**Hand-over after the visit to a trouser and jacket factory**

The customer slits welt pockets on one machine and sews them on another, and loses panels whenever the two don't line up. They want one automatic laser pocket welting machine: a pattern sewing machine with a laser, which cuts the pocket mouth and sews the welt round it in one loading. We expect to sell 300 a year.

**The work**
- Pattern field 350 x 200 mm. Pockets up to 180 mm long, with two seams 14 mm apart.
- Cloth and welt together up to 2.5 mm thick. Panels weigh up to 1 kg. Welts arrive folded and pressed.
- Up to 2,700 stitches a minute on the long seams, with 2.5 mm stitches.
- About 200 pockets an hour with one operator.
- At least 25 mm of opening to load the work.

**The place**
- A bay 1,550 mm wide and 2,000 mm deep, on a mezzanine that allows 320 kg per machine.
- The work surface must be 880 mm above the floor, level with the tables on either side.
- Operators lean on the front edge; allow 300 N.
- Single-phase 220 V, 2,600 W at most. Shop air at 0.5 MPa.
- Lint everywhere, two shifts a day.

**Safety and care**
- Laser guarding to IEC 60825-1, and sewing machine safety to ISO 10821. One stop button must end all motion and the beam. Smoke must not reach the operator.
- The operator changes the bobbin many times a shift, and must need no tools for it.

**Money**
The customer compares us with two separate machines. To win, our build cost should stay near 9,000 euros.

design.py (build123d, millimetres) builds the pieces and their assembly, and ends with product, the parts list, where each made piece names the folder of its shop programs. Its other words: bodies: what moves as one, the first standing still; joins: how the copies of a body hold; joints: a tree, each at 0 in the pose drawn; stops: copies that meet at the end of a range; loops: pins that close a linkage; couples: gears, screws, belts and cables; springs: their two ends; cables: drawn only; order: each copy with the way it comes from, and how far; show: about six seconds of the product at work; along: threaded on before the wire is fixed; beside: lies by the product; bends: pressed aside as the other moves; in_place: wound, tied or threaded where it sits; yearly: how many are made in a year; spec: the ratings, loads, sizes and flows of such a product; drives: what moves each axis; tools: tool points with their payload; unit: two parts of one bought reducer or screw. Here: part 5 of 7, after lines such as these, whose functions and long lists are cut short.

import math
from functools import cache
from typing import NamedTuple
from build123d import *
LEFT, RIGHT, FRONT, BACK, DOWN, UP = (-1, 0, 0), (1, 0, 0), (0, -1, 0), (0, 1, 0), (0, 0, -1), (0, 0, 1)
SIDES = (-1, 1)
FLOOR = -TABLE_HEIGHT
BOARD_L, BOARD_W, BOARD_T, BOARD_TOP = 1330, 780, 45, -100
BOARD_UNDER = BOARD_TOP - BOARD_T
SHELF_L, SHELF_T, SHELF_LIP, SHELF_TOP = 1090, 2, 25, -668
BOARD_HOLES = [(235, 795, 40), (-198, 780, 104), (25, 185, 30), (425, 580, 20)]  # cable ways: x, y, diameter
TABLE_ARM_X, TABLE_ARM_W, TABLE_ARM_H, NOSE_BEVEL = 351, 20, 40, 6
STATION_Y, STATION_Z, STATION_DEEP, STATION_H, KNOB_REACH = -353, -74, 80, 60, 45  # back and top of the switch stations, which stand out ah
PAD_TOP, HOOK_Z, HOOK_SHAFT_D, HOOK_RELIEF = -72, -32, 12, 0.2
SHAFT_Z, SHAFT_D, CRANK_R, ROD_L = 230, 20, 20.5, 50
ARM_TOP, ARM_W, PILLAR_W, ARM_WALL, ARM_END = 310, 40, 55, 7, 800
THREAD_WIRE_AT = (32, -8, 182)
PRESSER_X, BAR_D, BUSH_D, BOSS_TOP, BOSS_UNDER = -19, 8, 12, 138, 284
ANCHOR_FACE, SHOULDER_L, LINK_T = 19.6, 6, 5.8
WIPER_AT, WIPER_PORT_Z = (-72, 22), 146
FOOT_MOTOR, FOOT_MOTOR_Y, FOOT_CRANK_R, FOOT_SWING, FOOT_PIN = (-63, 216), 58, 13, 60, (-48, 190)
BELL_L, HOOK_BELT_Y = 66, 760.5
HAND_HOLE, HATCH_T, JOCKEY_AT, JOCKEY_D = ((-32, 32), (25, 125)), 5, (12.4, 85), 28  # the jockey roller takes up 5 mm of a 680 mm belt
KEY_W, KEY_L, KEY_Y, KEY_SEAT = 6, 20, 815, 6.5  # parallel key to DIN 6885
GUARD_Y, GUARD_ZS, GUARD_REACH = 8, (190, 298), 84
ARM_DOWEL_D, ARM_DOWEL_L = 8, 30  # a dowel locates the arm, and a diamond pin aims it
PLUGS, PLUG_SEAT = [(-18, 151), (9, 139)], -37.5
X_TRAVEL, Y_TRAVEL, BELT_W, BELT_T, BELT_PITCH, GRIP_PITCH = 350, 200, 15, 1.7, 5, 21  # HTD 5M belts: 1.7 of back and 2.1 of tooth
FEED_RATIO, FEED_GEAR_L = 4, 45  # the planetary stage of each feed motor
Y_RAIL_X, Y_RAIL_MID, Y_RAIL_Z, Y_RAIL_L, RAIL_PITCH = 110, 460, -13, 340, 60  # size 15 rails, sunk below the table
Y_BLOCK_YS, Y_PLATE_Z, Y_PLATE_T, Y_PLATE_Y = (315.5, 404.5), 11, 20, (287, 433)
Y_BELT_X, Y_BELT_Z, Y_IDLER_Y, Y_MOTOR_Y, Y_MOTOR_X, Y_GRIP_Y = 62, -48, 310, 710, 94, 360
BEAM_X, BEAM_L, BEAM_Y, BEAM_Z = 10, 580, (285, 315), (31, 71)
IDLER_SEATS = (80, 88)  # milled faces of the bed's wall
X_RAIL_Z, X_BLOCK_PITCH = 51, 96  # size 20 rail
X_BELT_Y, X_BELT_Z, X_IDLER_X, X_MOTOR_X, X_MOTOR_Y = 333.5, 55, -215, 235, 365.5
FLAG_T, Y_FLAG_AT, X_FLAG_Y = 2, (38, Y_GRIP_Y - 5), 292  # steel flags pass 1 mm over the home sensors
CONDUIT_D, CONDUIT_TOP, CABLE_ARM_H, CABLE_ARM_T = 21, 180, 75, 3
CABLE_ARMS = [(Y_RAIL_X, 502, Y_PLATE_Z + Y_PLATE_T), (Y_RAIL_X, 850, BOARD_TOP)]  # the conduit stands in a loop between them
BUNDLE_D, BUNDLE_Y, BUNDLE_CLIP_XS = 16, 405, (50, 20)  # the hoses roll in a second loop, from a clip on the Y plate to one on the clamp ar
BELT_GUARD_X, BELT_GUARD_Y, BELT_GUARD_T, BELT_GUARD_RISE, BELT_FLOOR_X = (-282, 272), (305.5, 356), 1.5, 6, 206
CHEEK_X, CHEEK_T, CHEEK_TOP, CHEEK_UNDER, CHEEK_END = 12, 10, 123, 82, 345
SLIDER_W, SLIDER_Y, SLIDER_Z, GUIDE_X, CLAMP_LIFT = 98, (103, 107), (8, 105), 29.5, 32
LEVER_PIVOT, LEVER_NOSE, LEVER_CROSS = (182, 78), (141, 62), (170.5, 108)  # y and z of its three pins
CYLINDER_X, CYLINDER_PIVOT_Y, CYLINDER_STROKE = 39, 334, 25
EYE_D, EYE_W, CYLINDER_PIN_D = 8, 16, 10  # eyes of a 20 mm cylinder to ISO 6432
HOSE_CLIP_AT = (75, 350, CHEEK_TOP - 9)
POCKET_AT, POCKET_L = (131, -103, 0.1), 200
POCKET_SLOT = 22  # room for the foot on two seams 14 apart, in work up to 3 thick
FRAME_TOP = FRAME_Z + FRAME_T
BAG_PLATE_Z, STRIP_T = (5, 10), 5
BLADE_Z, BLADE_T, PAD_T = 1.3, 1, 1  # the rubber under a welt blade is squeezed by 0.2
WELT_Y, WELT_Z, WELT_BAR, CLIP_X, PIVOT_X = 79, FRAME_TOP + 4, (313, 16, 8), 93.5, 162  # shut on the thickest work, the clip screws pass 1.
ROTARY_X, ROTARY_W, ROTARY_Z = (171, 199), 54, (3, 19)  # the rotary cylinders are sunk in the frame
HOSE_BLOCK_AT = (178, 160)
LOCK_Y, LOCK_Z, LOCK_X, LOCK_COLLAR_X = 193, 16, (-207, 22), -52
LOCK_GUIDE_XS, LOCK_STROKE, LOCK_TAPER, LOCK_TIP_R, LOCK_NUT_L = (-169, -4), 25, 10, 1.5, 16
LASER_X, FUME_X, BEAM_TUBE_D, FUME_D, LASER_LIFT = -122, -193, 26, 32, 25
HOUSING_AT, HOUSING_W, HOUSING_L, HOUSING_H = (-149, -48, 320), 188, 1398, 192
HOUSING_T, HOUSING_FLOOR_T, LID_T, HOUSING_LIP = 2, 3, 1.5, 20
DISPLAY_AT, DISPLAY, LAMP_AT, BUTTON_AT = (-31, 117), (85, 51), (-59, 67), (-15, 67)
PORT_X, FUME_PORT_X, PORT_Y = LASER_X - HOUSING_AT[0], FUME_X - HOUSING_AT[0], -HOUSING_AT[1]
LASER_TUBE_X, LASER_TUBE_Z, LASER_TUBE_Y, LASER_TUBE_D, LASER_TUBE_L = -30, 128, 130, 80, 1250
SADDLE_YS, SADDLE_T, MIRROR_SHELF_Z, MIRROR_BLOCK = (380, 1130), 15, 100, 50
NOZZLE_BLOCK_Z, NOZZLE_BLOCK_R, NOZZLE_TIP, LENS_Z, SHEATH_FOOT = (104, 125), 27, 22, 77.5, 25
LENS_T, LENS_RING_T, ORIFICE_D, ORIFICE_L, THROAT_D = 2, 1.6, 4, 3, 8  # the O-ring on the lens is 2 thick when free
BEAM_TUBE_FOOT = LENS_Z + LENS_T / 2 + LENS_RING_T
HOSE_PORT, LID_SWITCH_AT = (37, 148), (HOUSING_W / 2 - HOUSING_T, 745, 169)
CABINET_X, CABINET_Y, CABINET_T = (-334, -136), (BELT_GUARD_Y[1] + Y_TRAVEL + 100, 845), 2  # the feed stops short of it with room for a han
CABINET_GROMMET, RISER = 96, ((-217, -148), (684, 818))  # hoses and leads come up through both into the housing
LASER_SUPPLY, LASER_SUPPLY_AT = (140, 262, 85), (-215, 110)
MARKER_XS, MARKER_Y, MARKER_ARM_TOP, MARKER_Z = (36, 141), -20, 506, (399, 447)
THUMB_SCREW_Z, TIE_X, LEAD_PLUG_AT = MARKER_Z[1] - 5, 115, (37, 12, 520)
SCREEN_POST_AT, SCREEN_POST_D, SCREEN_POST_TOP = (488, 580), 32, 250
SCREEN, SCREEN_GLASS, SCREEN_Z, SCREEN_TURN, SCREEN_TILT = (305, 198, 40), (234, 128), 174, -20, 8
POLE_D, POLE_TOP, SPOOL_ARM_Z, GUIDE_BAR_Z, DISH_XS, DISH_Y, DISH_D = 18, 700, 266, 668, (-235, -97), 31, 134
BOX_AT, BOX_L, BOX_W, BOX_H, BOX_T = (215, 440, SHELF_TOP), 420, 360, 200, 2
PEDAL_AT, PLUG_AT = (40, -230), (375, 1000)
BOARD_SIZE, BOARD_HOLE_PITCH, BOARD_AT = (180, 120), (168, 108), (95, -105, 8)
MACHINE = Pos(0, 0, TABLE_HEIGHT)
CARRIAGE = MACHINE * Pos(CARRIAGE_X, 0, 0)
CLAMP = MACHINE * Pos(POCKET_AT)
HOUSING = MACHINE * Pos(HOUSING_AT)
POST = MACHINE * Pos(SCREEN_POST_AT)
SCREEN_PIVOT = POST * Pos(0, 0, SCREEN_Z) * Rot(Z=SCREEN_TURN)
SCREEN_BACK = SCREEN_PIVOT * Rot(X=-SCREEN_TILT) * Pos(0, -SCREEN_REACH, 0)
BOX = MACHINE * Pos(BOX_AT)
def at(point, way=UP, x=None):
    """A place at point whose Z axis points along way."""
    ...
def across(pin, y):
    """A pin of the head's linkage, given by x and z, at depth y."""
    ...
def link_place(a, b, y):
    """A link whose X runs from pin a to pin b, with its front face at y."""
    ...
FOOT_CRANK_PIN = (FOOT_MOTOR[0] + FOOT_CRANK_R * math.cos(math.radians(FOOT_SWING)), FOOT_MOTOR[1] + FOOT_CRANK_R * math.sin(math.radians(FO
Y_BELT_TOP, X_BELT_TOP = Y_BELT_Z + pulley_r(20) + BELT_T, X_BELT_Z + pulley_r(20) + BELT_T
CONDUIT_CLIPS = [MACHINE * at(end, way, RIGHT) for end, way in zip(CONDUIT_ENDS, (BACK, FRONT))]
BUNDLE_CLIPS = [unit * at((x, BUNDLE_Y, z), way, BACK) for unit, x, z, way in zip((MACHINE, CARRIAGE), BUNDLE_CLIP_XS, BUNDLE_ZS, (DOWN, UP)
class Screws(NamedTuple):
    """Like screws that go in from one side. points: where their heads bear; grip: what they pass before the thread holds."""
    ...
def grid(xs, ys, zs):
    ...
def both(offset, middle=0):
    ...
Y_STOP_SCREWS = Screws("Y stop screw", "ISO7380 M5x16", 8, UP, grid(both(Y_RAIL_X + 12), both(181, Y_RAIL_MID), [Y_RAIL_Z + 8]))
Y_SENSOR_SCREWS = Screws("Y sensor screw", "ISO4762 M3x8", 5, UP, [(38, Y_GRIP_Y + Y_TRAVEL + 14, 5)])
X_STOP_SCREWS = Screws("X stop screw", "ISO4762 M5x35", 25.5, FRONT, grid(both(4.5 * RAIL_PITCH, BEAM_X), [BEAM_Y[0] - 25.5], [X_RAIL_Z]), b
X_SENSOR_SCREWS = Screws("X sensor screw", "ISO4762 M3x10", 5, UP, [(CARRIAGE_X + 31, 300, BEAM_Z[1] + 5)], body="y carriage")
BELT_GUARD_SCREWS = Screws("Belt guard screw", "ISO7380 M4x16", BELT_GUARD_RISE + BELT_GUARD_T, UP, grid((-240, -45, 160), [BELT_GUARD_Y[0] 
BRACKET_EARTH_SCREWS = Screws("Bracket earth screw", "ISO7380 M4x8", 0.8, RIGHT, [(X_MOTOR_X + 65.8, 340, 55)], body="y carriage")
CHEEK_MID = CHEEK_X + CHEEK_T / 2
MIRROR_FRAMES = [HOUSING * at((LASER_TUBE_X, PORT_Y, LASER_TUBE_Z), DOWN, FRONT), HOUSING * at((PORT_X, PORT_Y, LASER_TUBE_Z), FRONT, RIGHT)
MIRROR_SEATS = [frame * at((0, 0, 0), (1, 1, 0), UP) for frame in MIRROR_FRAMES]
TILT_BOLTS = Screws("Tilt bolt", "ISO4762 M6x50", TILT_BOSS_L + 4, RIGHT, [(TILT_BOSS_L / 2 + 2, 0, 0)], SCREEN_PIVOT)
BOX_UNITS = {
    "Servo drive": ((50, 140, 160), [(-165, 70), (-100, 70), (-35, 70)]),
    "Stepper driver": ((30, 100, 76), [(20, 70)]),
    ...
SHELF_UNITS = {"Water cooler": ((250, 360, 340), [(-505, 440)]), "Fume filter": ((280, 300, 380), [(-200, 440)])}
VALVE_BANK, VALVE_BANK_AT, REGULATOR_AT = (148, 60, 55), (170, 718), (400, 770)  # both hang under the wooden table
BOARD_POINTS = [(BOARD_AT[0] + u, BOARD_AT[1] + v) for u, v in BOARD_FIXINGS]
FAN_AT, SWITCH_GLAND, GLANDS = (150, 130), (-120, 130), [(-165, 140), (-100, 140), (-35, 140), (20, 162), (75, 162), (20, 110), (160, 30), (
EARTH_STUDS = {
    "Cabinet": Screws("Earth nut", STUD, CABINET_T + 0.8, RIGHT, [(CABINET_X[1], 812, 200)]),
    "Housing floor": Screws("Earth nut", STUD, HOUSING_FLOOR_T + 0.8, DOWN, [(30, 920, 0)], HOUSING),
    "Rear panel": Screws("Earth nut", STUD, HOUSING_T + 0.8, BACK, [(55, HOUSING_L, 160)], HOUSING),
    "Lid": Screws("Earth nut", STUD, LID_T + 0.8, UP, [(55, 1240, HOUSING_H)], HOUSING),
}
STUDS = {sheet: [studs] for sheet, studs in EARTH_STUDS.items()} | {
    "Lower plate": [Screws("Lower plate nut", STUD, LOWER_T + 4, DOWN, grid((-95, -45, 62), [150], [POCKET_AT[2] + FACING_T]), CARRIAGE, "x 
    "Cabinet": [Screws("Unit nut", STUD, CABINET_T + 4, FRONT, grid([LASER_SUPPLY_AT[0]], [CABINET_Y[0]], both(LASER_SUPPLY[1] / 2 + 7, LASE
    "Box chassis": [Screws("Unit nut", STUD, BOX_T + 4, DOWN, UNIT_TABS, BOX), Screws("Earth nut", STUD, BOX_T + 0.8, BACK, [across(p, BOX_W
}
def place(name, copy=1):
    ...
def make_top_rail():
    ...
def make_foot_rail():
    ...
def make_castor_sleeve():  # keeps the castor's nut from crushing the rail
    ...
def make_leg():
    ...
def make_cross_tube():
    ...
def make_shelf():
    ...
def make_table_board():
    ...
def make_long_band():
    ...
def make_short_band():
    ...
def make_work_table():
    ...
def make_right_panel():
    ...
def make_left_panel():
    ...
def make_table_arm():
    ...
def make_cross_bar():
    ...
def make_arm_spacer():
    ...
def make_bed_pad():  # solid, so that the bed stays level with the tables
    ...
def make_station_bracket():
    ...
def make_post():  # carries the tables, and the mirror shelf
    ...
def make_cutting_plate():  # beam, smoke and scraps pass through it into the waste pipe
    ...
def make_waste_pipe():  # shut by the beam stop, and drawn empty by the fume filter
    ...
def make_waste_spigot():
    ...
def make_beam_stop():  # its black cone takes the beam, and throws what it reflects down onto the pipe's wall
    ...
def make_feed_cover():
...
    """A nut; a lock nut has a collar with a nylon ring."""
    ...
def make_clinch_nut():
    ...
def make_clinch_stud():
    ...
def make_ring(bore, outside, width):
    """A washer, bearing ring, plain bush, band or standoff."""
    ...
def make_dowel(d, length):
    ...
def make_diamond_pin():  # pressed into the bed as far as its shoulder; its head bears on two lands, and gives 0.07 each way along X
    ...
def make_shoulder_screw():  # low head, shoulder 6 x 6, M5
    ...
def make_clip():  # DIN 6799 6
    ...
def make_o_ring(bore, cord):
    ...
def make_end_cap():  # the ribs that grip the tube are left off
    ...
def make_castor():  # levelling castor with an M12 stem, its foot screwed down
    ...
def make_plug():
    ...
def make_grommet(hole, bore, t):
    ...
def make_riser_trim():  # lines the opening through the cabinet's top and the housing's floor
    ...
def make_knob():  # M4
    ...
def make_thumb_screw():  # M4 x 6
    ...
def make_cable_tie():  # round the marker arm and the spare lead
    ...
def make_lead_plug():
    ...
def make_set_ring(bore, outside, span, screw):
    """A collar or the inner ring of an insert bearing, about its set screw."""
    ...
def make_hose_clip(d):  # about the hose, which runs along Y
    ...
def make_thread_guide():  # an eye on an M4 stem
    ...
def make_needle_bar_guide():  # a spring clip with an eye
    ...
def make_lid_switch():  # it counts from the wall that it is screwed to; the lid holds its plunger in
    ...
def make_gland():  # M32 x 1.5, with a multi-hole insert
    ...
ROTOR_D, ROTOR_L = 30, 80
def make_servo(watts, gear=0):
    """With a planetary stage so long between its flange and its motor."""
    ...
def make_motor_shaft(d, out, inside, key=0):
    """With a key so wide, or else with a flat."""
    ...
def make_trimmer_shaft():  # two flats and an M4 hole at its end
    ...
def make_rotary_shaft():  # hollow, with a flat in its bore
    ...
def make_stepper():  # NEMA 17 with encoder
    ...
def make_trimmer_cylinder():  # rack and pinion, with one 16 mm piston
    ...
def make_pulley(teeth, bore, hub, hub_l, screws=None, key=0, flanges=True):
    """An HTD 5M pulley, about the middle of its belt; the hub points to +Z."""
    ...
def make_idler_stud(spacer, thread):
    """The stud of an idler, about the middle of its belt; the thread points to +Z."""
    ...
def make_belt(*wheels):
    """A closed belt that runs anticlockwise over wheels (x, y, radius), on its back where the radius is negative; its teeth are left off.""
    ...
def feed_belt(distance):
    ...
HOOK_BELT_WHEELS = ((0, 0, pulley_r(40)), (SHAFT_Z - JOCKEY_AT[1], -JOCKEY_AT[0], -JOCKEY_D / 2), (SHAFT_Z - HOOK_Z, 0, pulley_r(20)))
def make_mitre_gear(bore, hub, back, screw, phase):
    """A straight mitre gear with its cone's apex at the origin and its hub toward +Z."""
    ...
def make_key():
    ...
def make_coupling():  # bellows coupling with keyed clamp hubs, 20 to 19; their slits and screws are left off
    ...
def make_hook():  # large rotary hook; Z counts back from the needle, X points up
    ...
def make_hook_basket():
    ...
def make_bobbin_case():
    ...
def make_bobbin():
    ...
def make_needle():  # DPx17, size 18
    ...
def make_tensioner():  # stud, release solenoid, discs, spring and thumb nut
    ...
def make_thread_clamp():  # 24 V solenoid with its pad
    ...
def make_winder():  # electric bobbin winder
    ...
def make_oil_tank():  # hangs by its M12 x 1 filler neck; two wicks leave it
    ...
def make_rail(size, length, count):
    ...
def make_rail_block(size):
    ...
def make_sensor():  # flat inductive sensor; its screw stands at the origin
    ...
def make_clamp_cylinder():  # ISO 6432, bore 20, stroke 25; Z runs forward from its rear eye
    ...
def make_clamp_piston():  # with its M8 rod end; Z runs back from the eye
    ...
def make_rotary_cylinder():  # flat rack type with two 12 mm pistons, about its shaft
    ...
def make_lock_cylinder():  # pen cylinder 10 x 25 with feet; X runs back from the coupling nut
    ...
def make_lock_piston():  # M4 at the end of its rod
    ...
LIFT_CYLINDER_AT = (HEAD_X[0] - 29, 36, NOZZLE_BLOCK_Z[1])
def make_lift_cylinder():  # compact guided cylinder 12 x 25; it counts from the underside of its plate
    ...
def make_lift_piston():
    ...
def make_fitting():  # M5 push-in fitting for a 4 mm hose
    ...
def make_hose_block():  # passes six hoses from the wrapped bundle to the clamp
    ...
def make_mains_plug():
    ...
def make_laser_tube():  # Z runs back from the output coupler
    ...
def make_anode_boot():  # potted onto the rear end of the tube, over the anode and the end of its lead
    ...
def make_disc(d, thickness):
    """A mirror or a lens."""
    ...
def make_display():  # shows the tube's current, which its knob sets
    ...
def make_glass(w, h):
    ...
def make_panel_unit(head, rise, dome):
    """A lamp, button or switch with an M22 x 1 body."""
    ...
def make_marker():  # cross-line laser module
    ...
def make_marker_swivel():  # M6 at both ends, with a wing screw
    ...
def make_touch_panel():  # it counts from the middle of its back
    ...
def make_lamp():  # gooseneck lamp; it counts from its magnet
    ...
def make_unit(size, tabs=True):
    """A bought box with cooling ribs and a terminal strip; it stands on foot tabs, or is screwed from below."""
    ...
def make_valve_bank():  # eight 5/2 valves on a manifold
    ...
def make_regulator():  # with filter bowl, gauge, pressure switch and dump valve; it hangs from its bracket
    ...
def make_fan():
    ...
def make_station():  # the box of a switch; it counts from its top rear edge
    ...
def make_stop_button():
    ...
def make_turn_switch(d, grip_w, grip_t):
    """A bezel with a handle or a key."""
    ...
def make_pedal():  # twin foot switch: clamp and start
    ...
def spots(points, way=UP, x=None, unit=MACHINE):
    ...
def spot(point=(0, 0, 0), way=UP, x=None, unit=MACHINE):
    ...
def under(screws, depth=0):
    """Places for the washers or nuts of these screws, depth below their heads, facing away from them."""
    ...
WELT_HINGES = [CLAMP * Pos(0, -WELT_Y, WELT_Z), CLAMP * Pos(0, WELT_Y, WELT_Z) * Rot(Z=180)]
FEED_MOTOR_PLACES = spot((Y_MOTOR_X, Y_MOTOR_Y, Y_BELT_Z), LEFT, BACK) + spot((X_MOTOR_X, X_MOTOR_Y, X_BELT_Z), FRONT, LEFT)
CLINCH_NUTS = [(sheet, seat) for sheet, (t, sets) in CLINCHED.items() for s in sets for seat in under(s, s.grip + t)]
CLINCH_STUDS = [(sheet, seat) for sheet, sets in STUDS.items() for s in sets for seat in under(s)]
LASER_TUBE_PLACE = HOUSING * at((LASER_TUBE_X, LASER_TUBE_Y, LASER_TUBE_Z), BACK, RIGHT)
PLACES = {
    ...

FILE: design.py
    "Presser spring": spot((PRESSER_X, 0, FOOT_PIN[1] + 6)),
    "Presser adjuster": spot((PRESSER_X, 0, FOOT_PIN[1] + 6 + PRESSER_SPRING[2])),
    "Adjuster nut": spot((PRESSER_X, 0, ARM_TOP)),
    "Foot motor": spot(across(FOOT_MOTOR, FOOT_MOTOR_Y), FRONT, UP),
    "Foot motor shaft": spot(across(FOOT_MOTOR, FOOT_MOTOR_Y), FRONT, LEFT),
    "Foot crank": [MACHINE * link_place(FOOT_MOTOR, FOOT_CRANK_PIN, 33.2)],
    "Foot link": [MACHINE * link_place(FOOT_CRANK_PIN, FOOT_PIN, 33.2 - (SHOULDER_L + LINK_T) / 2)],
    "Take-up guard": spot((0, GUARD_Y, 0)),
    "Thread wire": spot(THREAD_WIRE_AT),
    "Plug": spots([across(plug, PLUG_SEAT) for plug in PLUGS], FRONT),
    "Tensioner": spot(TENSIONER_AT, RIGHT),
    "Thread clamp": spot(THREAD_CLAMP_AT, RIGHT),
    "Winder": spot((*WINDER_AT, ARM_TOP + 3)),
    "Thread post": spot((*THREAD_POST_AT, ARM_TOP + 3)),
    "Top cover nut": spots([(*p, ARM_TOP) for p in (WINDER_AT, THREAD_POST_AT)], DOWN),
    "Thread bar": spot((*THREAD_POST_AT, ARM_TOP + 29), RIGHT, DOWN),
    **{name: spot((20, 25, ARM_TOP)) for name in ("Lamp", "Lamp magnet")},
    # Feed
    "Y rail": spots(grid(both(Y_RAIL_X), [Y_RAIL_MID], [Y_RAIL_Z]), UP, BACK),
    "Y block": spots(grid(both(Y_RAIL_X), Y_BLOCK_YS, [Y_RAIL_Z]), UP, BACK),
    "Rail stop": under(Y_STOP_SCREWS) + under(X_STOP_SCREWS),
    "Y motor": FEED_MOTOR_PLACES[:1],
    "Y motor shaft": spot((Y_MOTOR_X, Y_MOTOR_Y, Y_BELT_Z), LEFT, UP),
    "Feed pulley": spot((Y_BELT_X, Y_MOTOR_Y, Y_BELT_Z), RIGHT, UP) + spot((X_MOTOR_X, X_BELT_Y, X_BELT_Z), BACK, UP),
    "Y idler stud": spot((Y_BELT_X, Y_IDLER_Y, Y_BELT_Z), RIGHT),
    "Y idler": spot((Y_BELT_X, Y_IDLER_Y, Y_BELT_Z), RIGHT),
    "Idler nut": spot((IDLER_SEATS[1], Y_IDLER_Y, Y_BELT_Z), RIGHT) + spot(across(JOCKEY_AT, ARM_END + HATCH_T), BACK),
    "Y belt": spot((Y_BELT_X, Y_IDLER_Y, Y_BELT_Z), RIGHT, BACK),
    "Y plate": [MACHINE],
    "Y grip block": spot((Y_BELT_X, Y_GRIP_Y, Y_BELT_TOP), UP, BACK),
    "Pressure plate": spot((Y_BELT_X, Y_GRIP_Y, Y_BELT_TOP - BELT_T)) + spot((0, X_BELT_Y, X_BELT_TOP - BELT_T), UP, BACK, CARRIAGE),
    "Home sensor": spot((*Y_SENSOR_SCREWS.points[0][:2], 0), UP, BACK) + spot((*X_SENSOR_SCREWS.points[0][:2], BEAM_Z[1])),
    "Home flag": spot((*Y_FLAG_AT, Y_PLATE_Z)) + spot((CHEEK_MID, X_FLAG_Y, CHEEK_UNDER), unit=CARRIAGE),
    "Cable arm": spots(CABLE_ARMS),
    "Conduit clip": CONDUIT_CLIPS,
    "Bundle clip": BUNDLE_CLIPS,
    "Beam": spot((BEAM_X, sum(BEAM_Y) / 2, sum(BEAM_Z) / 2)),
    "X rail": spot((BEAM_X, BEAM_Y[0], X_RAIL_Z), FRONT, RIGHT),
    "X block": spots(grid(both(X_BLOCK_PITCH / 2), [BEAM_Y[0]], [X_RAIL_Z]), FRONT, RIGHT, CARRIAGE),
    "X motor bracket": spot((X_MOTOR_X, X_MOTOR_Y, X_BELT_Z)),
    "X motor": FEED_MOTOR_PLACES[1:],
    "Feed rotor": [motor * Pos(0, 0, -40.3 - ROTOR_L) for motor in FEED_MOTOR_PLACES],
    "X motor shaft": spot((X_MOTOR_X, X_MOTOR_Y, X_BELT_Z), FRONT, UP),
    "Idler plate": spot((X_IDLER_X, BEAM_Y[1], X_BELT_Z)),
    "X idler stud": spot((X_IDLER_X, X_BELT_Y, X_BELT_Z), FRONT),
    "X idler": spot((X_IDLER_X, X_BELT_Y, X_BELT_Z), FRONT),
    "X belt": spot((X_IDLER_X, X_BELT_Y, X_BELT_Z), BACK, RIGHT),
    "Belt guard": [MACHINE],
    "Guard spacer": under(BELT_GUARD_SCREWS, BELT_GUARD_T),
    "Belt floor": spots(grid(both(BELT_FLOOR_X), [0], [BEAM_Z[0]])),
    # Clamp arm
    **{name: [CARRIAGE] for name in ("Carriage plate", "Arm cover", "Base plate", "Lift plate", "Slider", "Lug")},
    "Cheek": spots(grid(both(CHEEK_MID), [0], [0]), unit=CARRIAGE),
    "X grip block": spot((0, X_BELT_Y, X_BELT_TOP), unit=CARRIAGE),
    "Hose clip": spot(HOSE_CLIP_AT, unit=CARRIAGE),
    "Lever": spots(grid(both(9), [0], [0]), unit=CARRIAGE),
    "Lever pivot": spot((-20, *LEVER_PIVOT), RIGHT, unit=CARRIAGE),
    "Lever nose pin": spot((-11, *LEVER_NOSE), RIGHT, unit=CARRIAGE),
    "Lever bush": spots([(x, *LEVER_PIVOT) for x in (-CHEEK_X - CHEEK_T, CHEEK_X)], RIGHT, unit=CARRIAGE),
    "Cylinder pin": spots([(0, y, LEVER_CROSS[1]) for y in (LEVER_CROSS[0], CYLINDER_PIVOT_Y)], RIGHT, unit=CARRIAGE),
    "Pin clip": [CARRIAGE * at((s * (CYLINDER_X + EYE_W / 2 + 0.22), y, LEVER_CROSS[1]), (s, 0, 0), DOWN) for y in (LEVER_CROSS[0], CYLINDER_PIVOT_Y) for s in SIDES],
    "Clamp cylinder": spots(grid(both(CYLINDER_X), [CYLINDER_PIVOT_Y], [LEVER_CROSS[1]]), FRONT, RIGHT, CARRIAGE),
    "Clamp piston": spots(grid(both(CYLINDER_X), *[[v] for v in LEVER_CROSS]), BACK, RIGHT, CARRIAGE),
    "Guide block": spots(grid(both(GUIDE_X), [SLIDER_Y[1]], [84]), BACK, UP, CARRIAGE),
    "Guide rail": spots(grid(both(GUIDE_X), [SLIDER_Y[1]], [67.5]), BACK, UP, CARRIAGE),
    "Hanger": spot((0, 113, POCKET_AT[2] + FRAME_TOP), unit=CARRIAGE),
    # Pocket clamp
    **{name: [CLAMP] for name in ("Lower plate", "Facing", "Clamp frame", "Bag plate")},
    "Grip strip": spots(grid([0], both(POCKET_SLOT / 2 + 4), [BAG_PLATE_Z[0]]), unit=CLAMP),
    "Welt bar": WELT_HINGES,
    "Welt blade": WELT_HINGES,
    "Blade pad": [hinge * Pos(0, 50, BLADE_Z - WELT_Z) for hinge in WELT_HINGES],
    "Welt clip": [hinge * Pos(x, 0, 0) for hinge in WELT_HINGES for x in both(CLIP_X)],
    "Welt pin": spots(grid([-PIVOT_X - 6], both(WELT_Y), [WELT_Z]), RIGHT, unit=CLAMP),
    "Welt drive pin": [CLAMP * at((PIVOT_X - 18, s * WELT_Y, WELT_Z), RIGHT, (0, s, 0)) for s in SIDES],
    "Pivot block": spots(grid(both(PIVOT_X), both(WELT_Y), [WELT_Z]), unit=CLAMP),
    "Lock guide": spots(grid(LOCK_GUIDE_XS, [LOCK_Y], [LOCK_Z]), unit=CLAMP),
    "Rotary cylinder": spots(grid([ROTARY_X[0]], both(WELT_Y), [WELT_Z]), unit=CLAMP),
    "Rotary shaft": [CLAMP * at((ROTARY_X[0], s * WELT_Y, WELT_Z), RIGHT, (0, s, 0)) for s in SIDES],
    "Hose block": spot((*HOSE_BLOCK_AT, FRAME_TOP), unit=CLAMP),
    "Keeper": spot((LOCK_X[0], LOCK_Y, LOCK_Z), unit=CLAMP),
    "Lock rod": spot((LOCK_X[0], LOCK_Y, LOCK_Z), RIGHT, unit=CLAMP),
    "Lock collar": spot((LOCK_COLLAR_X, LOCK_Y, LOCK_Z), RIGHT, UP, CLAMP),
    "Coupling nut": spot((LOCK_X[1], LOCK_Y, LOCK_Z), LEFT, unit=CLAMP),
    "Lock cylinder": spot((LOCK_X[1], LOCK_Y, LOCK_Z), unit=CLAMP),
    "Lock piston": spot((LOCK_X[1], LOCK_Y, LOCK_Z), RIGHT, unit=CLAMP),
    # Laser
    **{name: [MACHINE] for name in ("Laser bracket", "Cabinet", "Cabinet door", "Riser trim", "Nozzle block", "Sheath", "Marker arm", "Cable tie")},
    **{name: [HOUSING] for name in ("Housing floor", "Right side", "Front panel", "Lid", "Mirror shelf")},
    **{name: [HOUSING * Pos(0, HOUSING_L, 0) * Rot(Z=180)] for name in ("Left side", "Rear panel")},
    "Laser supply": spot(across(LASER_SUPPLY_AT, CABINET_Y[0] + CABINET_T), BACK, RIGHT),
    "Cabinet grommet": spot((*BOARD_HOLES[1][:2], BOARD_TOP + CABINET_T)),
    "Saddle": spots(grid([LASER_TUBE_X], SADDLE_YS, [LASER_TUBE_Z]), unit=HOUSING),
    "Saddle cap": spots(grid([LASER_TUBE_X], SADDLE_YS, [LASER_TUBE_Z]), unit=HOUSING),
    "Tube band": [LASER_TUBE_PLACE * Pos(0, 0, y - LASER_TUBE_Y - SADDLE_T / 2) for y in SADDLE_YS],
    "Laser tube": [LASER_TUBE_PLACE],
    "Anode boot": [LASER_TUBE_PLACE * Pos(0, 0, LASER_TUBE_L)],
    "Mirror block": MIRROR_FRAMES,
    "Mirror plate": MIRROR_SEATS,
    "Mirror": MIRROR_SEATS,
    "Mirror ring": [seat * Pos(0, 0, -0.05) for seat in MIRROR_SEATS],
    "Collar": spot((PORT_X, PORT_Y, 0), unit=HOUSING),
    "Fume elbow": spot((FUME_PORT_X, PORT_Y, HOUSING_FLOOR_T), unit=HOUSING),
    "Display": spot(across(DISPLAY_AT, 0), FRONT, RIGHT, HOUSING),
    "Display glass": spot((DISPLAY_AT[0] - 8, -2, DISPLAY_AT[1]), FRONT, RIGHT, HOUSING),
    "Laser lamp": spot(across(LAMP_AT, 0), FRONT, unit=HOUSING),
    "Test button": spot(across(BUTTON_AT, 0), FRONT, unit=HOUSING),
    "Grommet": spot(MARKER_GROMMET, RIGHT, unit=HOUSING),
    "Lid switch": spot(LID_SWITCH_AT, unit=HOUSING),
    "Lift cylinder": spot(LIFT_CYLINDER_AT),
    "Lift piston": spot(LIFT_CYLINDER_AT),
    "Beam tube": spot((LASER_X, 0, BEAM_TUBE_FOOT)),
    "Lens": spot((LASER_X, 0, LENS_Z - LENS_T / 2)),
    "Lens ring": spot((LASER_X, 0, BEAM_TUBE_FOOT - LENS_RING_T / 2)),
    "Nozzle": spot((LASER_X, 0, NOZZLE_TIP)),
    "Air fitting": spots([(LASER_X, 15, NOZZLE_TIP + 40), (WIPER_AT[0], 30, WIPER_PORT_Z)], BACK),
    "Fume tube": spot((FUME_X, 0, 0)),
    "Marker holder": spots(grid(MARKER_XS, [MARKER_Y], [MARKER_Z[0]])),
    "Marker": spots(grid(MARKER_XS, [MARKER_Y - 16], [MARKER_Z[0]])),
    "Marker swivel": spots(grid(MARKER_XS, [MARKER_Y], [MARKER_Z[1]])),
    "Marker nut": spots(grid(MARKER_XS, [MARKER_Y], [MARKER_ARM_TOP])),
    "Thumb screw": spots([(x - 12.95, MARKER_Y - 16, THUMB_SCREW_Z) for x in MARKER_XS], LEFT),
    "Lead plug": spot(LEAD_PLUG_AT, RIGHT),
    # Touch panel and thread stand
    **{name: [POST] for name in ("Post foot", "Pole", "Spool arm", "Guide bar")},
    "Screen post": [POST * Rot(Z=SCREEN_TURN)],
    "Tilt boss": spot(way=RIGHT, unit=SCREEN_PIVOT),
    "Screen bracket": [SCREEN_BACK],
    "Touch panel": [SCREEN_BACK],
    "Touch glass": spot((0, 2 - SCREEN[2], 6), FRONT, RIGHT, SCREEN_BACK),
    "Tilt nut": under(TILT_BOLTS, TILT_BOLTS.grip),
    "Pole socket": spot((0, 0, SCREEN_POST_TOP), unit=POST),
    "Dish": spots(grid(DISH_XS, [DISH_Y], [SPOOL_ARM_Z + 16]), unit=POST),
    "Spool pin": spots(grid(DISH_XS, [DISH_Y], [SPOOL_ARM_Z + 16]), unit=POST),
    "Spool nut": spots(grid(DISH_XS, [DISH_Y], [SPOOL_ARM_Z + 14]), DOWN, unit=POST),
    # Controls
    "Box chassis": [BOX],
    "Box hood": [BOX],
    **{name: spots([(x, y, BOX_T) for x, y in points], unit=BOX) for name, (_, points) in BOX_UNITS.items()},
    **{name: spots([(x, y, SHELF_TOP) for x, y in points]) for name, (_, points) in SHELF_UNITS.items()},
    "Earth lug": under(STUDS["Box chassis"][1], BOX_T) + under(BRACKET_EARTH_SCREWS) + [seat for s in EARTH_STUDS.values() for seat in under(s, s.grip - 0.8)],
    "Standoff": spots([(x, y, 0) for x, y in BOARD_POINTS], unit=BOX),
    "Motion board": spot(BOARD_AT, unit=BOX),
    "Fan": spot((FAN_AT[0], BOX_W / 2 - BOX_T, FAN_AT[1]), FRONT, RIGHT, BOX),
    "Gland": spots([across(gland, BOX_W / 2) for gland in GLANDS], BACK, unit=BOX) + spot(across(SWITCH_GLAND, -BOX_W / 2), FRONT, unit=BOX),
    "Gland nut": spots([across(gland, BOX_W / 2 - BOX_T) for gland in GLANDS], FRONT, RIGHT, BOX) + spot(across(SWITCH_GLAND, BOX_T - BOX_W / 2), BACK, RIGHT, BOX),
    "Panel nut": spots([across(p, HOUSING_T) for p in (LAMP_AT, BUTTON_AT)], BACK, unit=HOUSING),
    "Switch box": spot((-TABLE_ARM_X, STATION_Y, STATION_Z)),
    "Main switch": spot((-TABLE_ARM_X, STATION_Y - KNOB_REACH, STATION_Z)),
    "Valve bank": spot((*VALVE_BANK_AT, BOARD_UNDER), DOWN, RIGHT),
    "Regulator": spot((*REGULATOR_AT, BOARD_UNDER)),
    "Stop box": spot((TABLE_ARM_X, STATION_Y, STATION_Z)),
    "Stop button": spot((TABLE_ARM_X, STATION_Y - KNOB_REACH, STATION_Z)),
    "Key switch": spot((TABLE_ARM_X, STATION_Y - STATION_DEEP, STATION_Z - STATION_H / 2), FRONT, UP),
    "Pedal": spot((*PEDAL_AT, FLOOR)),
    "Mains plug": spot((*PLUG_AT, FLOOR)),
    # Fasteners in sheet
    "Clinch nut": [seat for _, seat in CLINCH_NUTS],
    "Clinch stud": [seat for _, seat in CLINCH_STUDS],
}
SCREW_SETS = [s for value in list(globals().values()) for s in (value if isinstance(value, list) else [value]) if isinstance(s, Screws)]
NUMBERED = []  # each set of nuts or screws, and its copies
for fasteners, seats in [(s, under(s, s.grip)) for sets in STUDS.values() for s in sets] + [(s, s.seats()) for s in SCREW_SETS]:
    before = PLACES.get(fasteners.name, [])
    NUMBERED.append((fasteners, [f"{fasteners.name}-{len(before) + k + 1}" for k in range(len(seats))]))
    PLACES[fasteners.name] = before + seats
SIZES = {screws.name: screws.size for screws in SCREW_SETS}


def copies(name, piece):
    return [location * piece for location in PLACES[name]]


def screws(name):
    return copies(name, make_screw(SIZES[name]))


if __name__ == "__main__":
    assembly = Compound(children=[
        *copies("Top rail", make_top_rail()),  # Top rail
        *copies("Foot rail", make_foot_rail()),  # Foot rail
        *copies("Leg", make_leg()),  # Leg
        *copies("Cross tube", make_cross_tube()),  # Cross tube
        place("Shelf") * make_shelf(),  # Shelf-1
        *copies("End cap", make_end_cap()),  # End cap
        *copies("Castor sleeve", make_castor_sleeve()),  # Castor sleeve
        *copies("Castor", make_castor()),  # Castor
        *copies("Castor nut", make_nut(12, 18, 10.8)),  # Castor nut
        place("Table board") * make_table_board(),  # Table board-1
        *copies("Long band", make_long_band()),  # Long band
        *copies("Short band", make_short_band()),  # Short band
        *copies("Bed pad", make_bed_pad()),  # Bed pad
        *copies("Bed washer", make_ring(8.4, 16, 1.6)),  # Bed washer
        *copies("Post", make_post()),  # Post
        *copies("Post washer", make_ring(6.4, 12, 1.6)),  # Post washer
        *copies("Arm spacer", make_arm_spacer()),  # Arm spacer
        *copies("Table arm", make_table_arm()),  # Table arm
        *copies("Table arm washer", make_ring(8.4, 16, 1.6)),  # Table arm washer
        *copies("Table arm nut", make_nut(8, 13, 6.8, 2.4)),  # Table arm nut
        place("Cross bar") * make_cross_bar(),  # Cross bar-1
        place("Waste pipe") * make_waste_pipe(),  # Waste pipe-1
        place("Waste spigot") * make_waste_spigot(),  # Waste spigot-1
        place("Beam stop") * make_beam_stop(),  # Beam stop-1
        *copies("Station bracket", make_station_bracket()),  # Station bracket
        place("Work table") * make_work_table(),  # Work table-1
        place("Right panel") * make_right_panel(),  # Right panel-1
        place("Left panel") * make_left_panel(),  # Left panel-1
        place("Cutting plate") * make_cutting_plate(),  # Cutting plate-1
        place("Feed cover") * make_feed_cover(),  # Feed cover-1
        place("Bed") * make_bed(),  # Bed-1
        place("Bed cover") * make_bed_cover(),  # Bed cover-1
        place("Needle plate") * make_needle_plate(),  # Needle plate-1
        place("Needle guide") * make_needle_guide(),  # Needle guide-1
        place("Hook finger") * make_hook_finger(),  # Hook finger-1
        place("Fixed knife") * make_fixed_knife(),  # Fixed knife-1
        *copies("Knife nut", make_nut(3, 5.5, 2.4)),  # Knife nut

        place("Hook cover") * make_hook_cover(),  # Hook cover-1
        place("Cover magnet") * make_disc(25, 4),  # Cover magnet-1
        place("Cover knob") * make_knob(),  # Cover knob-1
        *copies("Bearing block", make_bearing_block()),  # Bearing block
        *copies("Hook bearing outer", make_ring(17.2, 28, 8)),  # Hook bearing outer
        *copies("Hook bearing inner", make_ring(12, 17.1, 8)),  # Hook bearing inner
        place("Hook shaft") * make_hook_shaft(),  # Hook shaft-1
        place("Hook") * make_hook(),  # Hook-1
        place("Hook basket") * make_hook_basket(),  # Hook basket-1
        place("Bobbin case") * make_bobbin_case(),  # Bobbin case-1
        place("Bobbin") * make_bobbin(),  # Bobbin-1
        place("Lower pulley") * make_pulley(20, HOOK_SHAFT_D, 22, 8.5, (4, 14)),  # Lower pulley-1
        place("Hook belt") * make_belt(*HOOK_BELT_WHEELS),  # Hook belt-1
        place("Jockey") * make_ring(10, JOCKEY_D, 20),  # Jockey-1
        place("Jockey stud") * make_idler_stud(ARM_END - HOOK_BELT_Y, 18),  # Jockey stud-1
        place("Trimmer cylinder") * make_trimmer_cylinder(),  # Trimmer cylinder-1
        place("Trimmer shaft") * make_trimmer_shaft(),  # Trimmer shaft-1
        place("Moving knife") * make_moving_knife(),  # Moving knife-1
        place("Arm") * make_arm(),  # Arm-1
        place("Face cover") * make_face_cover(),  # Face cover-1
        place("Top cover") * make_top_cover(),  # Top cover-1
        place("Bearing plate") * make_bearing_plate(),  # Bearing plate-1
        place("Belt hatch") * make_belt_hatch(),  # Belt hatch-1
        place("Wiper block") * make_wiper_block(),  # Wiper block-1
        place("Wiper jet") * make_wiper_jet(),  # Wiper jet-1
        place("Arm dowel") * make_dowel(ARM_DOWEL_D, ARM_DOWEL_L),  # Arm dowel-1
        place("Diamond pin") * make_diamond_pin(),  # Diamond pin-1
        *copies("Main bearing outer", make_ring(27.1, 42, 12)),  # Main bearing outer
        *copies("Main bearing inner", make_ring(20, 27, 12)),  # Main bearing inner
        place("Bearing hanger") * make_bearing_hanger(),  # Bearing hanger-1
        place("Middle bearing outer") * make_ring(29.1, 47, 14),  # Middle bearing outer-1
        place("Middle bearing inner") * make_set_ring(SHAFT_D, 29, (-4, 21), 5),  # Middle bearing inner-1
        place("Needle sensor") * make_dowel(12, 70),  # Needle sensor-1
        place("Foot sensor") * make_dowel(4, 27),  # Foot sensor-1
        place("Oil tank") * make_oil_tank(),  # Oil tank-1
        *copies("Thin nut", make_nut(12, 17, 4)),  # Thin nut
        place("Main shaft") * make_main_shaft(),  # Main shaft-1
        place("Crank") * make_crank(),  # Crank-1
        place("Crank pin") * make_crank_pin(),  # Crank pin-1
        place("Upper pulley") * make_pulley(40, SHAFT_D, 36, 12, (6, 16), flanges=False),  # Upper pulley-1
        place("Mitre gear") * make_mitre_gear(SHAFT_D, 32, 34, (5, 29), 0),  # Mitre gear-1
        place("Side mitre gear") * make_mitre_gear(10, 20, 30.9, (4, 27.5), 0.5),  # Side mitre gear-1
        place("Handwheel bush") * make_handwheel_bush(),  # Handwheel bush-1
        place("Handwheel shaft") * make_handwheel_shaft(),  # Handwheel shaft-1
        place("Handwheel") * make_handwheel(),  # Handwheel-1
        place("Handwheel pin") * make_dowel(4, 30),  # Handwheel pin-1
        place("Key") * make_key(),  # Key-1
        place("Coupling") * make_coupling(),  # Coupling-1
        place("Motor bell") * make_motor_bell(),  # Motor bell-1
        place("Main motor") * make_servo(750),  # Main motor-1
        place("Main motor shaft") * make_motor_shaft(19, 35, 40, KEY_W),  # Main motor shaft-1
        place("Motor cover") * make_motor_cover(),  # Motor cover-1
        place("Needle rod") * make_needle_rod(),  # Needle rod-1
        place("Take-up lever") * make_take_up_lever(),  # Take-up lever-1
        place("Take-up link") * make_take_up_link(),  # Take-up link-1
        *copies("Needle bearing", make_ring(8.03, 12, 8)),  # Needle bearing
        place("Wrist bearing") * make_ring(6.03, 10, 8),  # Wrist bearing-1
        *copies("Pivot screw", make_shoulder_screw()),  # Pivot screw
        place("Needle clamp") * make_needle_clamp(),  # Needle clamp-1
        *copies("Bar bush", make_bar_bush()),  # Bar bush
        place("Needle bar") * make_needle_bar(),  # Needle bar-1
        place("Needle bar guide") * make_needle_bar_guide(),  # Needle bar guide-1
        *copies("Thread guide", make_thread_guide()),  # Thread guide
        place("Needle") * make_needle(),  # Needle-1
        place("Presser bar") * make_presser_bar(),  # Presser bar-1
        place("Presser foot") * make_presser_foot(),  # Presser foot-1
        place("Guide bracket") * make_guide_bracket(),  # Guide bracket-1
        place("Guide pin") * make_dowel(6, 80),  # Guide pin-1
        place("Presser spring") * make_presser_spring(),  # Presser spring-1
        place("Presser adjuster") * make_presser_adjuster(),  # Presser adjuster-1
        place("Adjuster nut") * make_nut(14, 21, 7),  # Adjuster nut-1
        place("Foot motor") * make_stepper(),  # Foot motor-1
        place("Foot motor shaft") * make_motor_shaft(5, 24, 20),  # Foot motor shaft-1
        place("Foot crank") * make_foot_crank(),  # Foot crank-1
        place("Foot link") * make_foot_link(),  # Foot link-1
        place("Take-up guard") * make_take_up_guard(),  # Take-up guard-1
        place("Thread wire") * make_thread_wire(),  # Thread wire-1
        *copies("Plug", make_plug()),  # Plug
        place("Tensioner") * make_tensioner(),  # Tensioner-1
        place("Thread clamp") * make_thread_clamp(),  # Thread clamp-1
        place("Winder") * make_winder(),  # Winder-1
        place("Thread post") * make_thread_post(),  # Thread post-1
        *copies("Top cover nut", make_nut(6, 10, 5.2, 1.8)),  # Top cover nut
        place("Thread bar") * make_thread_bar(),  # Thread bar-1
        place("Lamp") * make_lamp(),  # Lamp-1
        place("Lamp magnet") * make_disc(25, 4),  # Lamp magnet-1
        *copies("Y rail", make_rail(15, Y_RAIL_L, 6)),  # Y rail
        *copies("Y block", make_rail_block(15)),  # Y block
        *copies("Rail stop", make_ring(5.5, 16, 8)),  # Rail stop
        place("Y motor") * make_servo(600, FEED_GEAR_L),  # Y motor-1
        place("Y motor shaft") * make_motor_shaft(14, 30, 40, 5),  # Y motor shaft-1
        *copies("Feed pulley", make_pulley(20, 14, 26, 8, (4, 14), 5)),  # Feed pulley
        place("Y idler stud") * make_idler_stud(IDLER_SEATS[0] - Y_BELT_X, 21),  # Y idler stud-1
        place("Y idler") * make_pulley(20, 10, 0, 0),  # Y idler-1
        *copies("Idler nut", make_nut(8, 13, 6.8, 2.4)),  # Idler nut
        place("Y belt") * feed_belt(Y_MOTOR_Y - Y_IDLER_Y),  # Y belt-1
        place("Y plate") * make_y_plate(),  # Y plate-1
        place("Y grip block") * make_y_grip_block(),  # Y grip block-1
        *copies("Pressure plate", make_pressure_plate()),  # Pressure plate
        *copies("Home sensor", make_sensor()),  # Home sensor
        *copies("Home flag", make_home_flag()),  # Home flag
        *copies("Cable arm", make_cable_arm()),  # Cable arm
        *copies("Conduit clip", make_hose_clip(CONDUIT_D)),  # Conduit clip
        *copies("Bundle clip", make_hose_clip(BUNDLE_D)),  # Bundle clip
        place("Beam") * make_beam(),  # Beam-1
        place("X rail") * make_rail(20, BEAM_L, 10),  # X rail-1
        *copies("X block", make_rail_block(20)),  # X block
        place("X motor bracket") * make_x_motor_bracket(),  # X motor bracket-1
        place("X motor") * make_servo(600, FEED_GEAR_L),  # X motor-1
        place("X motor shaft") * make_motor_shaft(14, 30, 40, 5),  # X motor shaft-1
        *copies("Feed rotor", make_disc(ROTOR_D, ROTOR_L)),  # Feed rotor
        place("Idler plate") * make_idler_plate(),  # Idler plate-1
        place("X idler stud") * make_idler_stud(X_BELT_Y - BEAM_Y[1] - 8, 7),  # X idler stud-1
        place("X idler") * make_pulley(20, 10, 0, 0),  # X idler-1
        place("X belt") * feed_belt(X_MOTOR_X - X_IDLER_X),  # X belt-1
        place("Belt guard") * make_belt_guard(),  # Belt guard-1
        *copies("Guard spacer", make_ring(4.3, 8, BELT_GUARD_RISE)),  # Guard spacer
        *copies("Belt floor", make_belt_floor()),  # Belt floor
        place("Carriage plate") * make_carriage_plate(),  # Carriage plate-1
        place("Arm cover") * make_arm_cover(),  # Arm cover-1
        place("Base plate") * make_base_plate(),  # Base plate-1
        place("Lift plate") * make_lift_plate(),  # Lift plate-1
        place("Slider") * make_slider(),  # Slider-1
        place("Lug") * make_lug(),  # Lug-1
        *copies("Cheek", make_cheek()),  # Cheek
        place("X grip block") * make_x_grip_block(),  # X grip block-1
        place("Hose clip") * make_hose_clip(11),  # Hose clip-1
        *copies("Lever", make_lever()),  # Lever
        place("Lever pivot") * make_dowel(8, 40),  # Lever pivot-1
        place("Lever nose pin") * make_dowel(8, 22),  # Lever nose pin-1
        *copies("Lever bush", make_ring(8.05, 10, CHEEK_T)),  # Lever bush
        *copies("Cylinder pin", make_cylinder_pin()),  # Cylinder pin
        *copies("Pin clip", make_clip()),  # Pin clip
        *copies("Clamp cylinder", make_clamp_cylinder()),  # Clamp cylinder
        *copies("Clamp piston", make_clamp_piston()),  # Clamp piston
        *copies("Guide block", make_rail_block(12)),  # Guide block
        *copies("Guide rail", make_rail(12, 75, 3)),  # Guide rail
        place("Hanger") * make_hanger(),  # Hanger-1
        place("Lower plate") * make_lower_plate(),  # Lower plate-1
        place("Facing") * make_facing(),  # Facing-1
        place("Clamp frame") * make_clamp_frame(),  # Clamp frame-1
        place("Bag plate") * make_bag_plate(),  # Bag plate-1
        *copies("Grip strip", make_grip_strip()),  # Grip strip
        *copies("Welt bar", make_welt_bar()),  # Welt bar
        *copies("Welt blade", make_welt_blade()),  # Welt blade
        *copies("Blade pad", make_blade_pad()),  # Blade pad
        *copies("Welt clip", make_welt_clip()),  # Welt clip
        *copies("Welt pin", make_dowel(5, 24)),  # Welt pin
        *copies("Welt drive pin", make_welt_drive_pin()),  # Welt drive pin
        *copies("Pivot block", make_pivot_block()),  # Pivot block
        *copies("Rotary cylinder", make_rotary_cylinder()),  # Rotary cylinder
        *copies("Rotary shaft", make_rotary_shaft()),  # Rotary shaft
        place("Hose block") * make_hose_block(),  # Hose block-1
        place("Keeper") * make_keeper(),  # Keeper-1
        place("Lock rod") * make_lock_rod(),  # Lock rod-1
        *copies("Lock guide", make_lock_guide()),  # Lock guide
        place("Lock collar") * make_set_ring(5.02, 13, (-5, 5), 3),  # Lock collar-1
        place("Coupling nut") * make_nut(4, 7, LOCK_NUT_L),  # Coupling nut-1
        place("Lock cylinder") * make_lock_cylinder(),  # Lock cylinder-1
        place("Lock piston") * make_lock_piston(),  # Lock piston-1
        place("Laser bracket") * make_laser_bracket(),  # Laser bracket-1
        place("Cabinet") * make_cabinet(),  # Cabinet-1
        place("Cabinet door") * make_cabinet_door(),  # Cabinet door-1
        place("Cabinet grommet") * make_grommet(CABINET_GROMMET, CABINET_GROMMET - 6, CABINET_T),  # Cabinet grommet-1
        place("Riser trim") * make_riser_trim(),  # Riser trim-1
        place("Nozzle block") * make_nozzle_block(),  # Nozzle block-1
        place("Sheath") * make_sheath(),  # Sheath-1
        place("Marker arm") * make_marker_arm(),  # Marker arm-1
        place("Housing floor") * make_housing_floor(),  # Housing floor-1
        place("Right side") * make_right_side(),  # Right side-1
        place("Front panel") * make_front_panel(),  # Front panel-1
        place("Lid") * make_lid(),  # Lid-1
        place("Mirror shelf") * make_mirror_shelf(),  # Mirror shelf-1
        place("Left side") * make_left_side(),  # Left side-1
        place("Rear panel") * make_rear_panel(),  # Rear panel-1
        place("Laser supply") * make_unit(LASER_SUPPLY),  # Laser supply-1
        *copies("Saddle", make_saddle()),  # Saddle
        *copies("Saddle cap", make_saddle_cap()),  # Saddle cap
        *copies("Tube band", make_ring(LASER_TUBE_D, LASER_TUBE_D + 4.6, SADDLE_T)),  # Tube band
        place("Laser tube") * make_laser_tube(),  # Laser tube-1
        place("Anode boot") * make_anode_boot(),  # Anode boot-1
        *copies("Mirror block", make_mirror_block()),  # Mirror block
        *copies("Mirror plate", make_mirror_plate()),  # Mirror plate
        *copies("Mirror", make_disc(25, 3)),  # Mirror
        *copies("Mirror ring", make_o_ring(26, 2.5)),  # Mirror ring
        place("Collar") * make_collar(),  # Collar-1
        place("Fume elbow") * make_fume_elbow(),  # Fume elbow-1
        place("Display") * make_display(),  # Display-1
        place("Display glass") * make_glass(54, 26),  # Display glass-1
        place("Laser lamp") * make_panel_unit(28.5, 8, 6),  # Laser lamp-1
        place("Test button") * make_panel_unit(29, 4, 1.5),  # Test button-1
        place("Grommet") * make_grommet(20, 16, HOUSING_T),  # Grommet-1
        place("Lid switch") * make_lid_switch(),  # Lid switch-1
        place("Lift cylinder") * make_lift_cylinder(),  # Lift cylinder-1
        place("Lift piston") * make_lift_piston(),  # Lift piston-1
        place("Beam tube") * make_beam_tube(),  # Beam tube-1
        place("Lens") * make_disc(20, LENS_T),  # Lens-1
        place("Lens ring") * make_o_ring(16, 2),  # Lens ring-1
        place("Nozzle") * make_nozzle(),  # Nozzle-1
        *copies("Air fitting", make_fitting()),  # Air fitting
        place("Fume tube") * make_fume_tube(),  # Fume tube-1
        *copies("Marker holder", make_marker_holder()),  # Marker holder
        *copies("Marker", make_marker()),  # Marker
        *copies("Marker swivel", make_marker_swivel()),  # Marker swivel
        *copies("Marker nut", make_nut(6, 10, 5.2, 1.8)),  # Marker nut
        *copies("Thumb screw", make_thumb_screw()),  # Thumb screw
        place("Cable tie") * make_cable_tie(),  # Cable tie-1
        place("Lead plug") * make_lead_plug(),  # Lead plug-1
        place("Post foot") * make_post_foot(),  # Post foot-1
        place("Pole") * make_pole(),  # Pole-1
        place("Spool arm") * make_spool_arm(),  # Spool arm-1
        place("Guide bar") * make_guide_bar(),  # Guide bar-1
        place("Screen post") * make_screen_post(),  # Screen post-1
        place("Tilt boss") * make_tilt_boss(),  # Tilt boss-1
        place("Screen bracket") * make_screen_bracket(),  # Screen bracket-1
        place("Touch panel") * make_touch_panel(),  # Touch panel-1
        place("Touch glass") * make_glass(*SCREEN_GLASS),  # Touch glass-1
        place("Tilt nut") * make_nut(6, 10, 5.2, 1.8),  # Tilt nut-1
        place("Pole socket") * make_pole_socket(),  # Pole socket-1
        *copies("Dish", make_dish()),  # Dish
        *copies("Spool pin", make_spool_pin()),  # Spool pin
        *copies("Spool nut", make_nut(5, 8, 4.7, 1.5)),  # Spool nut
        place("Box chassis") * make_box_chassis(),  # Box chassis-1
        place("Box hood") * make_box_hood(),  # Box hood-1
        *copies("Servo drive", make_unit(BOX_UNITS["Servo drive"][0])),  # Servo drive
        place("Stepper driver") * make_unit(BOX_UNITS["Stepper driver"][0]),  # Stepper driver-1
        place("Power supply") * make_unit(BOX_UNITS["Power supply"][0]),  # Power supply-1
        place("Mains filter") * make_unit(BOX_UNITS["Mains filter"][0]),  # Mains filter-1
        place("Contactor") * make_unit(BOX_UNITS["Contactor"][0]),  # Contactor-1
        place("Safety relay") * make_unit(BOX_UNITS["Safety relay"][0]),  # Safety relay-1
        place("Water cooler") * make_unit(SHELF_UNITS["Water cooler"][0], False),  # Water cooler-1
        place("Fume filter") * make_unit(SHELF_UNITS["Fume filter"][0], False),  # Fume filter-1
        *copies("Earth lug", make_ring(4.3, 9, 0.8)),  # Earth lug
        *copies("Standoff", make_ring(3, 4.2, 8)),  # Standoff
        place("Motion board") * make_motion_board(),  # Motion board-1
        place("Fan") * make_fan(),  # Fan-1
        *copies("Gland", make_gland()),  # Gland
        *copies("Gland nut", make_nut(32, 41, 6)),  # Gland nut
        *copies("Panel nut", make_nut(22, 25, 4)),  # Panel nut
        place("Switch box") * make_station(),  # Switch box-1
        place("Main switch") * make_turn_switch(44, 38, 10),  # Main switch-1
        place("Valve bank") * make_valve_bank(),  # Valve bank-1
        place("Regulator") * make_regulator(),  # Regulator-1
        place("Stop box") * make_station(),  # Stop box-1
        place("Stop button") * make_stop_button(),  # Stop button-1
        place("Key switch") * make_turn_switch(28, 20, 2.5),  # Key switch-1
        place("Pedal") * make_pedal(),  # Pedal-1
        place("Mains plug") * make_mains_plug(),  # Mains plug-1
        *copies("Clinch nut", make_clinch_nut()),  # Clinch nut
        *copies("Clinch stud", make_clinch_stud()),  # Clinch stud
        *copies("Lower plate nut", make_nut(4, 7, 3.2, 1.8)),  # Lower plate nut
        *copies("Unit nut", make_nut(4, 7, 3.2, 1.8)),  # Unit nut
        *copies("Earth nut", make_nut(4, 7, 3.2, 1.8)),  # Earth nut
        *screws("Board screw"),  # Board screw
        *screws("Bed bolt"),  # Bed bolt
        *screws("Table arm bolt"),  # Table arm bolt
        *screws("Post bolt"),  # Post bolt
        *screws("Cross bar screw"),  # Cross bar screw
        *screws("Table screw"),  # Table screw
        *screws("Cutting plate screw"),  # Cutting plate screw
        *screws("Beam stop screw"),  # Beam stop screw
        *screws("Needle plate screw"),  # Needle plate screw
        *screws("Wood screw"),  # Wood screw
        *screws("Bearing block screw"),  # Bearing block screw
        *screws("Trimmer screw"),  # Trimmer screw
        *screws("Finger screw"),  # Finger screw
        *screws("Fixed knife screw"),  # Fixed knife screw
        *screws("Knife pressure screw"),  # Knife pressure screw
        *screws("Cover screw"),  # Cover screw
        *screws("Moving knife screw"),  # Moving knife screw
        *screws("Flush cover screw"),  # Flush cover screw
        *screws("Y rail screw"),  # Y rail screw
        *screws("Y stop screw"),  # Y stop screw
        *screws("Y motor screw"),  # Y motor screw
        *screws("Y sensor screw"),  # Y sensor screw
        *screws("Arm bolt"),  # Arm bolt
        *screws("Face screw"),  # Face screw
        *screws("Chin screw"),  # Chin screw
        *screws("Top cover screw"),  # Top cover screw
        *screws("Main motor screw"),  # Main motor screw
        *screws("Foot motor screw"),  # Foot motor screw
        *screws("Wiper screw"),  # Wiper screw
        *screws("Crank set screw"),  # Crank set screw
        *screws("Mitre set screw"),  # Mitre set screw
        *screws("Upper pulley set screw"),  # Upper pulley set screw
        *screws("Lower pulley set screw"),  # Lower pulley set screw
        *screws("Hook set screw"),  # Hook set screw
        *screws("Vane screw"),  # Vane screw
        *screws("Bearing hanger screw"),  # Bearing hanger screw
        *screws("Bearing plate screw"),  # Bearing plate screw
        *screws("Belt hatch screw"),  # Belt hatch screw
        *screws("Side mitre set screw"),  # Side mitre set screw
        *screws("Needle clamp screw"),  # Needle clamp screw
        *screws("Needle screw"),  # Needle screw
        *screws("Guide bracket screw"),  # Guide bracket screw
        *screws("Foot screw"),  # Foot screw
        *screws("Foot crank set screw"),  # Foot crank set screw
        *screws("Y block screw"),  # Y block screw
        *screws("Grip screw"),  # Grip screw
        *screws("Beam screw"),  # Beam screw
        *screws("X rail screw"),  # X rail screw
        *screws("X stop screw"),  # X stop screw
        *screws("X bracket screw"),  # X bracket screw
        *screws("X motor screw"),  # X motor screw
        *screws("Idler plate screw"),  # Idler plate screw
        *screws("X sensor screw"),  # X sensor screw
        *screws("Belt guard screw"),  # Belt guard screw
        *screws("Bracket earth screw"),  # Bracket earth screw
        *screws("Feed pulley set screw"),  # Feed pulley set screw
        *screws("Flag screw"),  # Flag screw
        *screws("Cable arm screw"),  # Cable arm screw
        *screws("Hose clip screw"),  # Hose clip screw
        *screws("Bundle clip screw"),  # Bundle clip screw
        *screws("X block screw"),  # X block screw
        *screws("Cheek screw"),  # Cheek screw
        *screws("Lift plate screw"),  # Lift plate screw
        *screws("Lift plate low screw"),  # Lift plate low screw
        *screws("Guide block screw"),  # Guide block screw
        *screws("Base plate screw"),  # Base plate screw
        *screws("Grip block screw"),  # Grip block screw
        *screws("Slider screw"),  # Slider screw
        *screws("Lug screw"),  # Lug screw
        *screws("Hanger screw"),  # Hanger screw
        *screws("Frame screw"),  # Frame screw
        *screws("Pivot block screw"),  # Pivot block screw
        *screws("Rotary cylinder screw"),  # Rotary cylinder screw
        *screws("Lock cylinder screw"),  # Lock cylinder screw
        *screws("Hose block screw"),  # Hose block screw
        *screws("Bag plate screw"),  # Bag plate screw
        *screws("Lock collar screw"),  # Lock collar screw
        *screws("Clip screw"),  # Clip screw
        *screws("Welt set screw"),  # Welt set screw
        *screws("Short cover screw"),  # Short cover screw
        *screws("Lid switch screw"),  # Lid switch screw
        *screws("Saddle screw"),  # Saddle screw
        *screws("Saddle cap screw"),  # Saddle cap screw
        *screws("Shelf post screw"),  # Shelf post screw
        *screws("Mirror shelf screw"),  # Mirror shelf screw
        *screws("Mirror block screw"),  # Mirror block screw
        *screws("Mirror screw"),  # Mirror screw
        *screws("Collar screw"),  # Collar screw
        *screws("Elbow screw"),  # Elbow screw
        *screws("Laser bracket screw"),  # Laser bracket screw
        *screws("Housing screw"),  # Housing screw
        *screws("Cabinet top screw"),  # Cabinet top screw
        *screws("Lift cylinder screw"),  # Lift cylinder screw
        *screws("Nozzle block screw"),  # Nozzle block screw
        *screws("Tube set screw"),  # Tube set screw
        *screws("Sheath screw"),  # Sheath screw
        *screws("Marker arm screw"),  # Marker arm screw
        *screws("Marker screw"),  # Marker screw
        *screws("Post foot screw"),  # Post foot screw
        *screws("Screen screw"),  # Screen screw
        *screws("Tilt bolt"),  # Tilt bolt
        *screws("Pole set screw"),  # Pole set screw
        *screws("Spool arm screw"),  # Spool arm screw
        *screws("Guide bar screw"),  # Guide bar screw
        *screws("Station bracket screw"),  # Station bracket screw
        *screws("Stop box screw"),  # Stop box screw
        *screws("Shelf screw"),  # Shelf screw
        *screws("Box screw"),  # Box screw
        *screws("Motion board screw"),  # Motion board screw
        *screws("Fan screw"),  # Fan screw
    ])

# ---------------------------------------------------------------- Product
WHITE, BLUE, BLACK, GREY = "#f1f1ed paint", "#0a93c9 paint", "black paint", "#55585c paint"
STEEL, SHEET, STAINLESS, ALUMINIUM, BRONZE, FREE_CUTTING = "mild steel S235", "steel DC01", "stainless steel 304", "aluminium 6061-T6", "phosphor bronze", "free-cutting steel 11SMnPb30"
MADE = [  # material, finish, pieces
    (STEEL, WHITE, ["Top rail", "Foot rail", "Leg", "Cross tube", "Right panel", "Left panel", "Housing floor", "Laser bracket", "Marker arm", "Screen post", "Post foot", "Tilt boss", "Castor sleeve", "Take-up guard", "Bearing plate", "Belt hatch"]),
